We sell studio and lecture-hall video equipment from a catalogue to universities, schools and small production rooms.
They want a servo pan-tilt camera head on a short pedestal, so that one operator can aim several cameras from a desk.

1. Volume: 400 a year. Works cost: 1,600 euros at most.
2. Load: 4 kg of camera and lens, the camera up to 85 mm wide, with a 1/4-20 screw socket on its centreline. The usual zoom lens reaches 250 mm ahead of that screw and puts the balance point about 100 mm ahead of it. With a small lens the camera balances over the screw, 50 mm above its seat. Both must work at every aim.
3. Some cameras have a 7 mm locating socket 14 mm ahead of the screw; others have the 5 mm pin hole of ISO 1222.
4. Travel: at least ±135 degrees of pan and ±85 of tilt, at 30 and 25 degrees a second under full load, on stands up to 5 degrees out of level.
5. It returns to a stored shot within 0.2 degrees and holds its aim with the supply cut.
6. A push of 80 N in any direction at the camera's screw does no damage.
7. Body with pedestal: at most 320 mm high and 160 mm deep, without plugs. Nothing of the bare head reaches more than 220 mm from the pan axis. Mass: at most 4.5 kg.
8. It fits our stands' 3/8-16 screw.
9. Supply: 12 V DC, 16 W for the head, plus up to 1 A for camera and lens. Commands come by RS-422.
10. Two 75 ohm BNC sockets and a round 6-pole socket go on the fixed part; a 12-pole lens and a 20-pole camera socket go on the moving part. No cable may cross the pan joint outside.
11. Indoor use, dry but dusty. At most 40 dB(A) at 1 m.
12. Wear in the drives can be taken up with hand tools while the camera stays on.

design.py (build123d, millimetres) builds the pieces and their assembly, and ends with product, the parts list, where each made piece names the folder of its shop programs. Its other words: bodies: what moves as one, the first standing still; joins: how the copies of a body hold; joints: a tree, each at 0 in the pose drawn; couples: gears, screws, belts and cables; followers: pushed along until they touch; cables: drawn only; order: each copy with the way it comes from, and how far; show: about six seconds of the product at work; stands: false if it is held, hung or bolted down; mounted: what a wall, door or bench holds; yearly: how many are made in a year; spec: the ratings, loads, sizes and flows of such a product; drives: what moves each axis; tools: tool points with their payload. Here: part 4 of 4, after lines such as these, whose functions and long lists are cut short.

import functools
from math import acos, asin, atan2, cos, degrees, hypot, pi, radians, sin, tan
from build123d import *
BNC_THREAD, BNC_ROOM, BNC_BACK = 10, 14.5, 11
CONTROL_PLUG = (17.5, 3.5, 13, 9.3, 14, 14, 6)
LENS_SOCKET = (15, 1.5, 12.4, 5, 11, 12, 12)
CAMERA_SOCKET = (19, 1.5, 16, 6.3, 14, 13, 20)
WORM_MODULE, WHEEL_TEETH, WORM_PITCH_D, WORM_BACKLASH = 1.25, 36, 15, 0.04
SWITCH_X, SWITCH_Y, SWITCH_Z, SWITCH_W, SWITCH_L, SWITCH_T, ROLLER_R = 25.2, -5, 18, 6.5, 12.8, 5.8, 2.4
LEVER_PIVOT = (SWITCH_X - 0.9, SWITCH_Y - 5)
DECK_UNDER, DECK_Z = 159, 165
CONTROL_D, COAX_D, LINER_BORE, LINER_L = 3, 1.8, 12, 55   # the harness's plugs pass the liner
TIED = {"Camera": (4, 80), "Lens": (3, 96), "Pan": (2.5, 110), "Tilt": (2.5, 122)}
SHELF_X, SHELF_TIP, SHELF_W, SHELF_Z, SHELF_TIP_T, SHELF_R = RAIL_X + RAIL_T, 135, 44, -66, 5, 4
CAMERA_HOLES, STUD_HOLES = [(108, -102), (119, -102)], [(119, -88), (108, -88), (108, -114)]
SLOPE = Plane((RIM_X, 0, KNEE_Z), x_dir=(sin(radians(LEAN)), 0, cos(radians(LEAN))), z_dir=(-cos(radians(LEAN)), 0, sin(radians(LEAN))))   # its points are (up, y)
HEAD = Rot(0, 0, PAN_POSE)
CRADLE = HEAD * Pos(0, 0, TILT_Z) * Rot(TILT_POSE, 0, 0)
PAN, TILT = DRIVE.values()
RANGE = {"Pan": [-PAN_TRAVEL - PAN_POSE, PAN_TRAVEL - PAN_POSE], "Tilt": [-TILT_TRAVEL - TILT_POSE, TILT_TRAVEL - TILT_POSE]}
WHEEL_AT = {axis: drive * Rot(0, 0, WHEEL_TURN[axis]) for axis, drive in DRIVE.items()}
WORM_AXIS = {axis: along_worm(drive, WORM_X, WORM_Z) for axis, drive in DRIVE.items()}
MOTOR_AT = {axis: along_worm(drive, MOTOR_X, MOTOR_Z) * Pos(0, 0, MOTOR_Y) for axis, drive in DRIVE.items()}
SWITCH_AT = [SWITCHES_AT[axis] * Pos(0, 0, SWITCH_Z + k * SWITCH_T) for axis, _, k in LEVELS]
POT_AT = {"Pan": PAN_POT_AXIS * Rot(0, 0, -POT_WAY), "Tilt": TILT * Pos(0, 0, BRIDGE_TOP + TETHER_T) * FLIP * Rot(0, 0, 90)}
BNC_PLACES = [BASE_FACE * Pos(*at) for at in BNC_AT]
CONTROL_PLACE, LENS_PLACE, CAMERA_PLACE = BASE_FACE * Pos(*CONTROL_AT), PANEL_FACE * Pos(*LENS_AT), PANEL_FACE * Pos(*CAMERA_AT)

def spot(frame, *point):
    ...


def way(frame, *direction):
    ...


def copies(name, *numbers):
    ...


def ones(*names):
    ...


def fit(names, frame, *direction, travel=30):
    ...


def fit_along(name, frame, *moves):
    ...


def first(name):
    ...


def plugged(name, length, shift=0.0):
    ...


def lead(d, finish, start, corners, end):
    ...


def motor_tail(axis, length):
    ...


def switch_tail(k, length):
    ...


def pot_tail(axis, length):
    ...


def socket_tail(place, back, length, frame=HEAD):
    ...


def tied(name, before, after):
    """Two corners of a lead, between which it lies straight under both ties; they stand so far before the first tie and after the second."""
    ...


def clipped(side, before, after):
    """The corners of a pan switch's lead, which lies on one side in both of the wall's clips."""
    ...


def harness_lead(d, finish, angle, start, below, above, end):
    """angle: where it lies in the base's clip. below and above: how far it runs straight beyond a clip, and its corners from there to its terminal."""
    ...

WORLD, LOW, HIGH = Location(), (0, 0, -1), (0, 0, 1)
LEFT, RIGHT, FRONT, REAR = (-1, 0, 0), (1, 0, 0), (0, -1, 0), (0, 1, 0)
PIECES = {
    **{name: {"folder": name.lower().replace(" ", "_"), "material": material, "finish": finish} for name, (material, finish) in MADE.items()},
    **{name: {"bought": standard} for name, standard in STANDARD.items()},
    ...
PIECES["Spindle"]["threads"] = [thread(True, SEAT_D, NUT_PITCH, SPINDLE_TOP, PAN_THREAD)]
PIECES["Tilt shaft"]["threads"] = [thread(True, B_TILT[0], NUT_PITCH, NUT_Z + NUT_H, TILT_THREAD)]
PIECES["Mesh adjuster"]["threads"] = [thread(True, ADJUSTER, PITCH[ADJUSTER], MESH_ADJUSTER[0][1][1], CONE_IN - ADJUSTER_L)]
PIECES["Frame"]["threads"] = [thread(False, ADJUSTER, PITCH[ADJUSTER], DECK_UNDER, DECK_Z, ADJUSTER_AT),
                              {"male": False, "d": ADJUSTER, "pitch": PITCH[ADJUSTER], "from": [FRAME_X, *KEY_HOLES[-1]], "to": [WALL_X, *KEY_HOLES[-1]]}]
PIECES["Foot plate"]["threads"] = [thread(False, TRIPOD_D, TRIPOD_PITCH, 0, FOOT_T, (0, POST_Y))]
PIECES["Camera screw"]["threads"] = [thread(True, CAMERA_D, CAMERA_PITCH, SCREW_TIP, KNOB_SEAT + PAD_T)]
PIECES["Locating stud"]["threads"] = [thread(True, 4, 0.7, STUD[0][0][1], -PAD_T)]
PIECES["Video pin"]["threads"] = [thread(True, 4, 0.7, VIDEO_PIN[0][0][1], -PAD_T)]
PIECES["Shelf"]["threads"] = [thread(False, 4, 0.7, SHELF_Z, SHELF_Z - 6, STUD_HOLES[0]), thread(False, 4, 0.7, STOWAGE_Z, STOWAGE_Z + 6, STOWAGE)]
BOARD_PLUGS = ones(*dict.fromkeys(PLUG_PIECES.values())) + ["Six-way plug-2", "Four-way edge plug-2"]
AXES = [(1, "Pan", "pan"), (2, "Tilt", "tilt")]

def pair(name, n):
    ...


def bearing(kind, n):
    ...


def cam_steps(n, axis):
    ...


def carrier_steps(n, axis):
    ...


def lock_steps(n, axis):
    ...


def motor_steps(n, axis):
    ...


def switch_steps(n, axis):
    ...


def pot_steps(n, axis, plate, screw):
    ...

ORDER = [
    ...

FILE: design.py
    {"group": "tilt shaft", "steps": [
        first("Tilt shaft-1"), fit("Key-2", WHEEL_AT["Tilt"], *RIGHT, travel=10), fit("Stop finger-1", TILT, *HIGH, travel=55), fit("Worm wheel-2", TILT, *HIGH, travel=50),
        cam_steps(2, "Tilt"), fit("@cams 2", TILT, *HIGH, travel=40), fit("Tilt spacer-1", TILT, *HIGH), fit(bearing("Tilt", 2), TILT, *HIGH), fit("Tilt locknut-1", TILT, *HIGH),
        fit(bearing("Tilt", 1), TILT, *LOW, travel=40)]},
    fit("@tilt shaft", TILT, *HIGH, travel=60), *switch_steps(2, "Tilt"),
    fit("Tilt shim-1", TILT, *HIGH), fit("Bearing bridge-1", TILT, *HIGH, travel=60), fit(copies("Bridge screw", 1, 2, 3, 4), TILT, *HIGH, travel=60),
    carrier_steps(2, "Tilt"), fit_along("@carrier 2", TILT, (-3.4, 0, 0), (0, 0, 80)), *lock_steps(2, "Tilt"),
    fit("Lead clip-1", HEAD, *FRONT), fit("Lead clip-2", HEAD, *REAR), fit(copies("Clip screw", 1, 2), HEAD, *LEFT, travel=15), *motor_steps(2, "Tilt"),
    fit("Cable clip-1", HEAD, *REAR), fit("Bracket screw-3", HEAD, *LEFT),
    carrier_steps(1, "Pan"), fit("@carrier 1", HEAD, *LEFT), *lock_steps(1, "Pan"), *motor_steps(1, "Pan"),
    {"group": "tilt sensor", "steps": pot_steps(2, "Tilt", "Pot plate-1", "Tether screw")}, fit("@tilt sensor", TILT, *HIGH), fit(copies("Bracket screw", 1, 2), TILT, *HIGH),
    fit("Coupling screw-1", WHEEL_AT["Tilt"], *RIGHT),
    {"group": "board", "steps": [
        first("Board bracket-1"), fit(copies("Clinch standoff", 1, 2, 3, 4), HEAD, *REAR, travel=10),
        {"group": "card", "steps": [first("Control board-1"), fit(BOARD_PLUGS, HEAD, *FRONT, travel=15)]},
        fit("@card", HEAD, *FRONT), fit(copies("Board screw", 1, 2, 3, 4), HEAD, *FRONT)]},
    fit("@board", HEAD, *REAR, travel=40), fit(copies("Clip screw", 3, 4), HEAD, *LEFT, travel=15),
    fit("Shell-1", HEAD, *RIGHT, travel=110), fit(copies("Shell screw", 1, 2, 3, 4), HEAD, *RIGHT),
    {"group": "housing panel", "steps": [
        first("Housing panel-1"), fit(ones("Lens connector", "Lens insert"), HEAD, *FRONT), fit(ones("Camera connector", "Camera insert"), HEAD, *FRONT),
        fit(["Lens nut-1", "Connector nut-2"], HEAD, *REAR)]},
    fit("@housing panel", HEAD, *FRONT), fit(copies("Panel screw", 5, 6, 7, 8), HEAD, *FRONT), *[{"put": [name], "in_place": "tied"} for name in copies("Cable tie", 1, 2)],
    fit("Side cover-1", HEAD, *LEFT, travel=50), fit(copies("Cover screw", 1, 2), HEAD, *LEFT), fit(copies("Cover screw", 3, 4), HEAD * SLOPE.location, *HIGH),
    fit(copies("Blanking plug", 1, 2, 3), HEAD, *RIGHT, travel=10), fit_along("Hub key-1", WHEEL_AT["Tilt"], (2.7, 0, 0), (0, 0, -30)), fit("Drag plate-1", HEAD, *RIGHT), fit(copies("Panel screw", 9, 10, 11, 12), HEAD, *RIGHT),
    {"group": "hub", "steps": [first("Hub-1"), fit("Drag washer-1", HEAD, *LEFT)]}, fit("@hub", HEAD, *RIGHT), fit("End washer-1", HEAD, *RIGHT), fit("Hub screw-1", HEAD, *RIGHT),
    {"group": "cradle", "steps": [
        first("Shelf-1"), fit("Camera pad-1", CRADLE, *HIGH), fit("Camera screw-1", CRADLE, *LOW), fit_along("E-clip-1", CRADLE, (4, 0, 0), (0, 0, 20)), fit("Locating stud-1", CRADLE, *HIGH), fit("Video pin-1", CRADLE, *LOW),
        fit(copies("Shelf dowel", 1, 2), CRADLE, *LEFT), fit("Rail-1", CRADLE, *LEFT), fit(copies("Shelf screw", 1, 2), CRADLE, *LEFT),
        fit("Arm-1", CRADLE, *LEFT), fit(copies("Rail screw", 1, 2), CRADLE, *LEFT)]},
    fit("@cradle", HEAD, *RIGHT), fit(copies("Arm screw", 1, 2, 3, 4), HEAD, *RIGHT)]

# Supply: 12 V DC from the control desk, 1.3 A for the head and up to 1 A for camera and lens, by the control connector and harness to J1, fuse F1 (3 A) and diode D1.
#   The desk's stop button cuts this supply, and with it both drives; the head has no button of its own. 5 V, 0.1 A: regulator U1 on the board.
# Pan motor: bridge U4, J4; 0.28 A at the rated torque, limited to 0.85 A. Tilt motor: bridge U5, J5; 0.81 A, limited to 1.25 A. Both limits lie under the motor's
#   continuous 1.67 A, so a stall does not overheat it; U2 sees the encoder stand still and switches the bridge off.
#   Each encoder (5 V) shares its motor's plug and cable. The worms need no brakes.
# Potentiometers (5 V): J6 pan, J7 tilt, to the 16-bit converter U8, which reads each wiper against their own supply and return, and U2 reads U8 by I2C.
# Commands: RS-422 on J1, transceiver U3.
# Limit switches, closed at rest: J8 pan, J9 tilt. Each opens the bridge's input of its own direction, and U2 reads that.
# Fuse F4 (resettable) holds 1.6 A, and 1.2 A in a head at 50 C.
# Lens (12 V by F4; zoom, focus and iris, 0 to 10 V, from U6; zoom and focus positions, halved, to U2; a signal return of its own): J2 to the lens socket.
# Camera (12 V by F4; its control data, RS-422, from U7; video and genlock): J3 to the camera socket.
#   Video and genlock cross the board to J10, and go on by two 75 ohm lines to the BNC jacks.
# Harness: loose fine-stranded PTFE wires and two highly flexible coaxial lines, 0.53 m free between their clips. The pan's travel winds the coil between
#   19 and 26 mm radius; taken all as twist it would be 280 degrees a metre.
CABLES = [
    harness_lead(CONTROL_D, "grey PTFE", 0, socket_tail(CONTROL_PLACE, CONTROL_PLUG[5] + 2, 4, WORLD), (5, []), (9, [(-35, 44, 214)]), plugged("J1", 18)),
    harness_lead(COAX_D, "brown PTFE", 135, socket_tail(BNC_PLACES[0], BNC_BACK, 5, WORLD), (3, [(16, -14, 83)]), (4, [(-32, 46, 199)]), plugged("J10", 13, 2)),
    harness_lead(COAX_D, "brown PTFE", 225, socket_tail(BNC_PLACES[1], BNC_BACK, 3, WORLD), (3, []), (5, [(-34, 46, 195)]), plugged("J10", 8, -2)),
    lead(TIED["Pan"][0], "red PVC", motor_tail("Pan", 13), tied("Pan", 4, 7) + [(-36, 24, 231)], plugged("J4", 2)),
    lead(TIED["Tilt"][0], "red PVC", motor_tail("Tilt", 12), tied("Tilt", 5, 7) + [(-38, 30, 236)], plugged("J5", 3)),
    lead(1.5, "yellow PVC", switch_tail(0, 3), clipped(-1, 8, 10) + [(-35, 47, 177)], plugged("J8", 5, -2)),
    lead(1.5, "yellow PVC", switch_tail(1, 3), clipped(1, 9, 8) + [(-36, 48, 180)], plugged("J8", 4, 2)),
    lead(1.5, "yellow PVC", switch_tail(2, 10), [(-16, 33, 242)], plugged("J9", 3, -2)),
    lead(1.5, "yellow PVC", switch_tail(3, 10), [(-16, 28, 241)], plugged("J9", 5, 2)),
    lead(TIED["Lens"][0], "grey PVC", socket_tail(LENS_PLACE, LENS_SOCKET[5] + 2, 7), [(-11, -36, 209), (-30, -29, 215)] + tied("Lens", 4, 5), plugged("J2", 3)),
    lead(TIED["Camera"][0], "black PVC", socket_tail(CAMERA_PLACE, CAMERA_SOCKET[5] + 2, 11), [(-10, -35, 202), (-27, -25, 214)] + tied("Camera", 4, 3) + [(-30, 25, 219)],
         plugged("J3", 2)),
    lead(2, "blue PVC", pot_tail("Pan", 3), [(-36, 42, 192)], plugged("J6", 7)),
    lead(2, "blue PVC", pot_tail("Tilt", 5), [], plugged("J7", 3))]

product = {
    "name": "Servo pan-tilt camera head",
    "yearly": 400,
    "pieces": PIECES,
    "bodies": {
        "base": ["Foot plate-1"],
        "head": ones("Neck", "Outer spacer", "Frame", "Pot bracket", "Pot plate", "Bearing bridge", "Pan gearmotor", "Tilt gearmotor", "Tilt shim", "Standoff", "Cable clip", "Board bracket",
                     "Control board", "Shell", "Housing panel", "Lens connector", "Lens insert", "Lens nut", "Camera connector", "Camera insert", "Side cover", "Drag plate")
                + ["Pan stop pin-3", "Connector nut-2"] + BOARD_PLUGS + copies("Panel screw", *range(5, 13)) + copies("Bracket screw", 1, 2, 3) + copies("Motor screw", *range(1, 7)) + copies("Blanking plug", 1, 2, 3)
                + [c for name in ("Pan outer ring", "Tilt outer ring", "Worm carrier", "Guide dowel", "Worm shim", "Worm cap", "Switch block", "Potentiometer", "Tilt stop pin", "Bridge dowel",
                                  "Mesh adjuster", "Gear guard", "Pot screw", "Tether screw", "Lead clip", "Cable tie")
                   for c in copies(name, 1, 2)]
                + [c for name in ("Neck screw", "Worm outer ring", "Cap screw", "Block screw", "Limit switch", "Switch screw", "Cheek screw", "Guard screw", "Bridge screw",
                                  "Clip screw", "Clinch standoff", "Board screw", "Shell screw", "Cover screw") for c in copies(name, 1, 2, 3, 4)],
        "cradle": ones("Tilt shaft", "Stop finger", "Tilt spacer", "Tilt locknut", "Hub", "Drag washer", "End washer", "Hub screw", "Arm", "Rail", "Shelf", "Camera pad", "Camera screw",
                       "E-clip", "Locating stud", "Video pin", "Coupling screw", "Hub key") + ["Worm wheel-2", "Cam sleeve-2", "Key-2", "Potentiometer shaft-2"] + pair("Limit cam", 2) + pair("Cam screw", 2) + copies("Arm screw", 1, 2, 3, 4)
                  + [c for name in ("Tilt inner ring", "Rail screw", "Shelf screw", "Shelf dowel") for c in copies(name, 1, 2)],
        **{f"{joint} worm": [f"Worm shaft-{n}", f"Worm-{n}", f"Worm screw-{n}", f"Worm spur gear-{n}", f"Cross pin-{n}"] + pair("Worm inner ring", n) for n, _, joint in AXES},
        **{f"{joint} rotor": [f"{axis} gearmotor shaft-1", f"Motor pinion-{n}", f"Set screw-{n}"] for n, axis, joint in AXES},
        "pan sensor": ["Potentiometer shaft-1", "Pot gear-1", "Set screw-3"],
        **{f"lever {k}": [f"Switch lever-{k}"] for k in (1, 2, 3, 4)}},
    "joins": [
        ["Post-1", "Foot plate-1", "weld"], ["Post-1", "Top plate-1", "weld"],      # TIG fillets of 3 mm, between the lugs below and all round above; the beads are not drawn
        ["Warning plate-1", "Base-1", "glue"], ["Bore liner-1", "Spindle-1", "glue"], ["Pan stop pin-3", "Neck-1", "press"], ["Drag washer-1", "Hub-1", "glue"], ["Camera pad-1", "Shelf-1", "glue"],
        ["Key-1", "Spindle-1", "press"], *[[key, "Tilt shaft-1", "press"] for key in ("Key-2", "Hub key-1")], *[[name, "Shell-1", "press"] for name in copies("Blanking plug", 1, 2, 3)],
        *[join for n in (1, 2) for join in (
            [f"Pan stop pin-{n}", "Base-1", "press"], [f"Guide dowel-{n}", "Frame-1", "press"], [f"Tilt stop pin-{n}", "Frame-1", "press"], [f"Bridge dowel-{n}", "Frame-1", "press"],
            [f"Shelf dowel-{n}", "Shelf-1", "press"], [f"Cross pin-{n}", f"Worm shaft-{n}", "press"], [f"Cable tie-{n}", "Pan gearmotor-1", "tie"])],
        *[[f"Clinch standoff-{k}", "Board bracket-1", "press"] for k in (1, 2, 3, 4)],      # clinched
        # the insulators come fixed in their connectors, in their maker's own way
        *[[f"BNC dielectric-{n}", f"BNC jack-{n}", "press"] for n in (1, 2)],
        *[[f"{part} insert-1", f"{part} connector-1", "press"] for part in ("Control", "Lens", "Camera")],
        *[[name, "Control board-1", "solder"] for name in BOARD_PLUGS]],      # the headers are soldered, and the plugs only pushed in
    # pan and tilt: the cams are set to open their switches at the ends of these ranges, and the stop pins stand 8 degrees further on
    "joints": [
        {"name": "pan", "type": "hinge", "on": "base", "moves": "head", "at": [0, 0, DECK_UNDER], "axis": [0, 0, 1], "range": RANGE["Pan"]},
        {"name": "tilt", "type": "hinge", "on": "head", "moves": "cradle", "at": spot(TILT, 0, 0, 0), "axis": way(HEAD, *RIGHT), "range": RANGE["Tilt"]},
        *[{"name": f"{joint} {part}", "type": "hinge", "on": "head", "moves": f"{joint} {part}", "at": spot(at[axis], 0, 0, 0), "axis": way(HEAD, *REAR)}
          for _, axis, joint in AXES for part, at in (("worm", WORM_AXIS), ("rotor", MOTOR_AT))],
        {"name": "pan sensor", "type": "hinge", "on": "head", "moves": "pan sensor", "at": spot(POT_AT["Pan"], 0, 0, 0), "axis": [0, 0, 1]},
        *[{"name": f"lever {k + 1}", "type": "hinge", "on": "head", "moves": f"lever {k + 1}", "at": spot(place, *LEVER_PIVOT, SWITCH_T / 2), "axis": way(place, *LOW), "range": [0, 10]}
          for k, place in enumerate(SWITCH_AT)]],
    "couples": [
        *[couple for n, _, joint in AXES for couple in (
            {"follows": f"{joint} worm", "drive": joint, "ratio": -WHEEL_TEETH, "between": [f"Worm-{n}", f"Worm wheel-{n}"]},
            {"follows": f"{joint} rotor", "drive": f"{joint} worm", "ratio": -1, "between": [f"Motor pinion-{n}", f"Worm spur gear-{n}"]})],
        {"follows": "pan sensor", "drive": "pan", "ratio": 1, "between": ["Pot gear-1", "Sensor gear-1"]}],
    "followers": [{"joint": f"lever {k}", "between": [f"Switch lever-{k}", f"Limit cam-{k}"], "toward": -1} for k in (1, 2, 3, 4)],
    # 18 mN m an ampere through 1008:1 and 1260:1 at 30%; the bridges' limits give 4.6 and 8.5 N m, well inside the wheels' 15. The worms lock themselves
    "drives": [{"joint": "pan", "by": ones("Pan gearmotor", "Pan gearmotor shaft"), "rated": 1.5, "peak": 4, "speed": 30},
               {"joint": "tilt", "by": ones("Tilt gearmotor", "Tilt gearmotor shaft"), "rated": 5.5, "peak": 8, "speed": 25}],
    # the centre of a camera with its lens, balanced over the camera screw
    "tools": [{"on": "Shelf-1", "at": spot(CRADLE, *CAMERA_HOLES[1], SHELF_Z + 52), "payload_kg": 4}],
    "cables": CABLES,
    "order": ORDER,
    "show": [{"move": {"pan": -50, "tilt": 42}, "seconds": 1.7}, {"move": {"pan": 60, "tilt": -55}, "seconds": 3.9}, {"move": {"pan": 0, "tilt": 0}, "seconds": 2.2}],
    "stands": False, "mounted": ["Foot plate-1"],      # bolted down by its tripod thread: with a camera on the shelf it would not stand loose
    "spec": {"grams": 3700, "volts": 12, "watts": 16, "mates": [["Camera screw-1", "1/4-20"], ["Foot plate-1", "3/8-16"]],
             "loads": [{"on": "Shelf-1", "newtons": 40, "way": [0, 0, -1], "at": spot(CRADLE, *CAMERA_HOLES[1], SHELF_Z)}]},
}
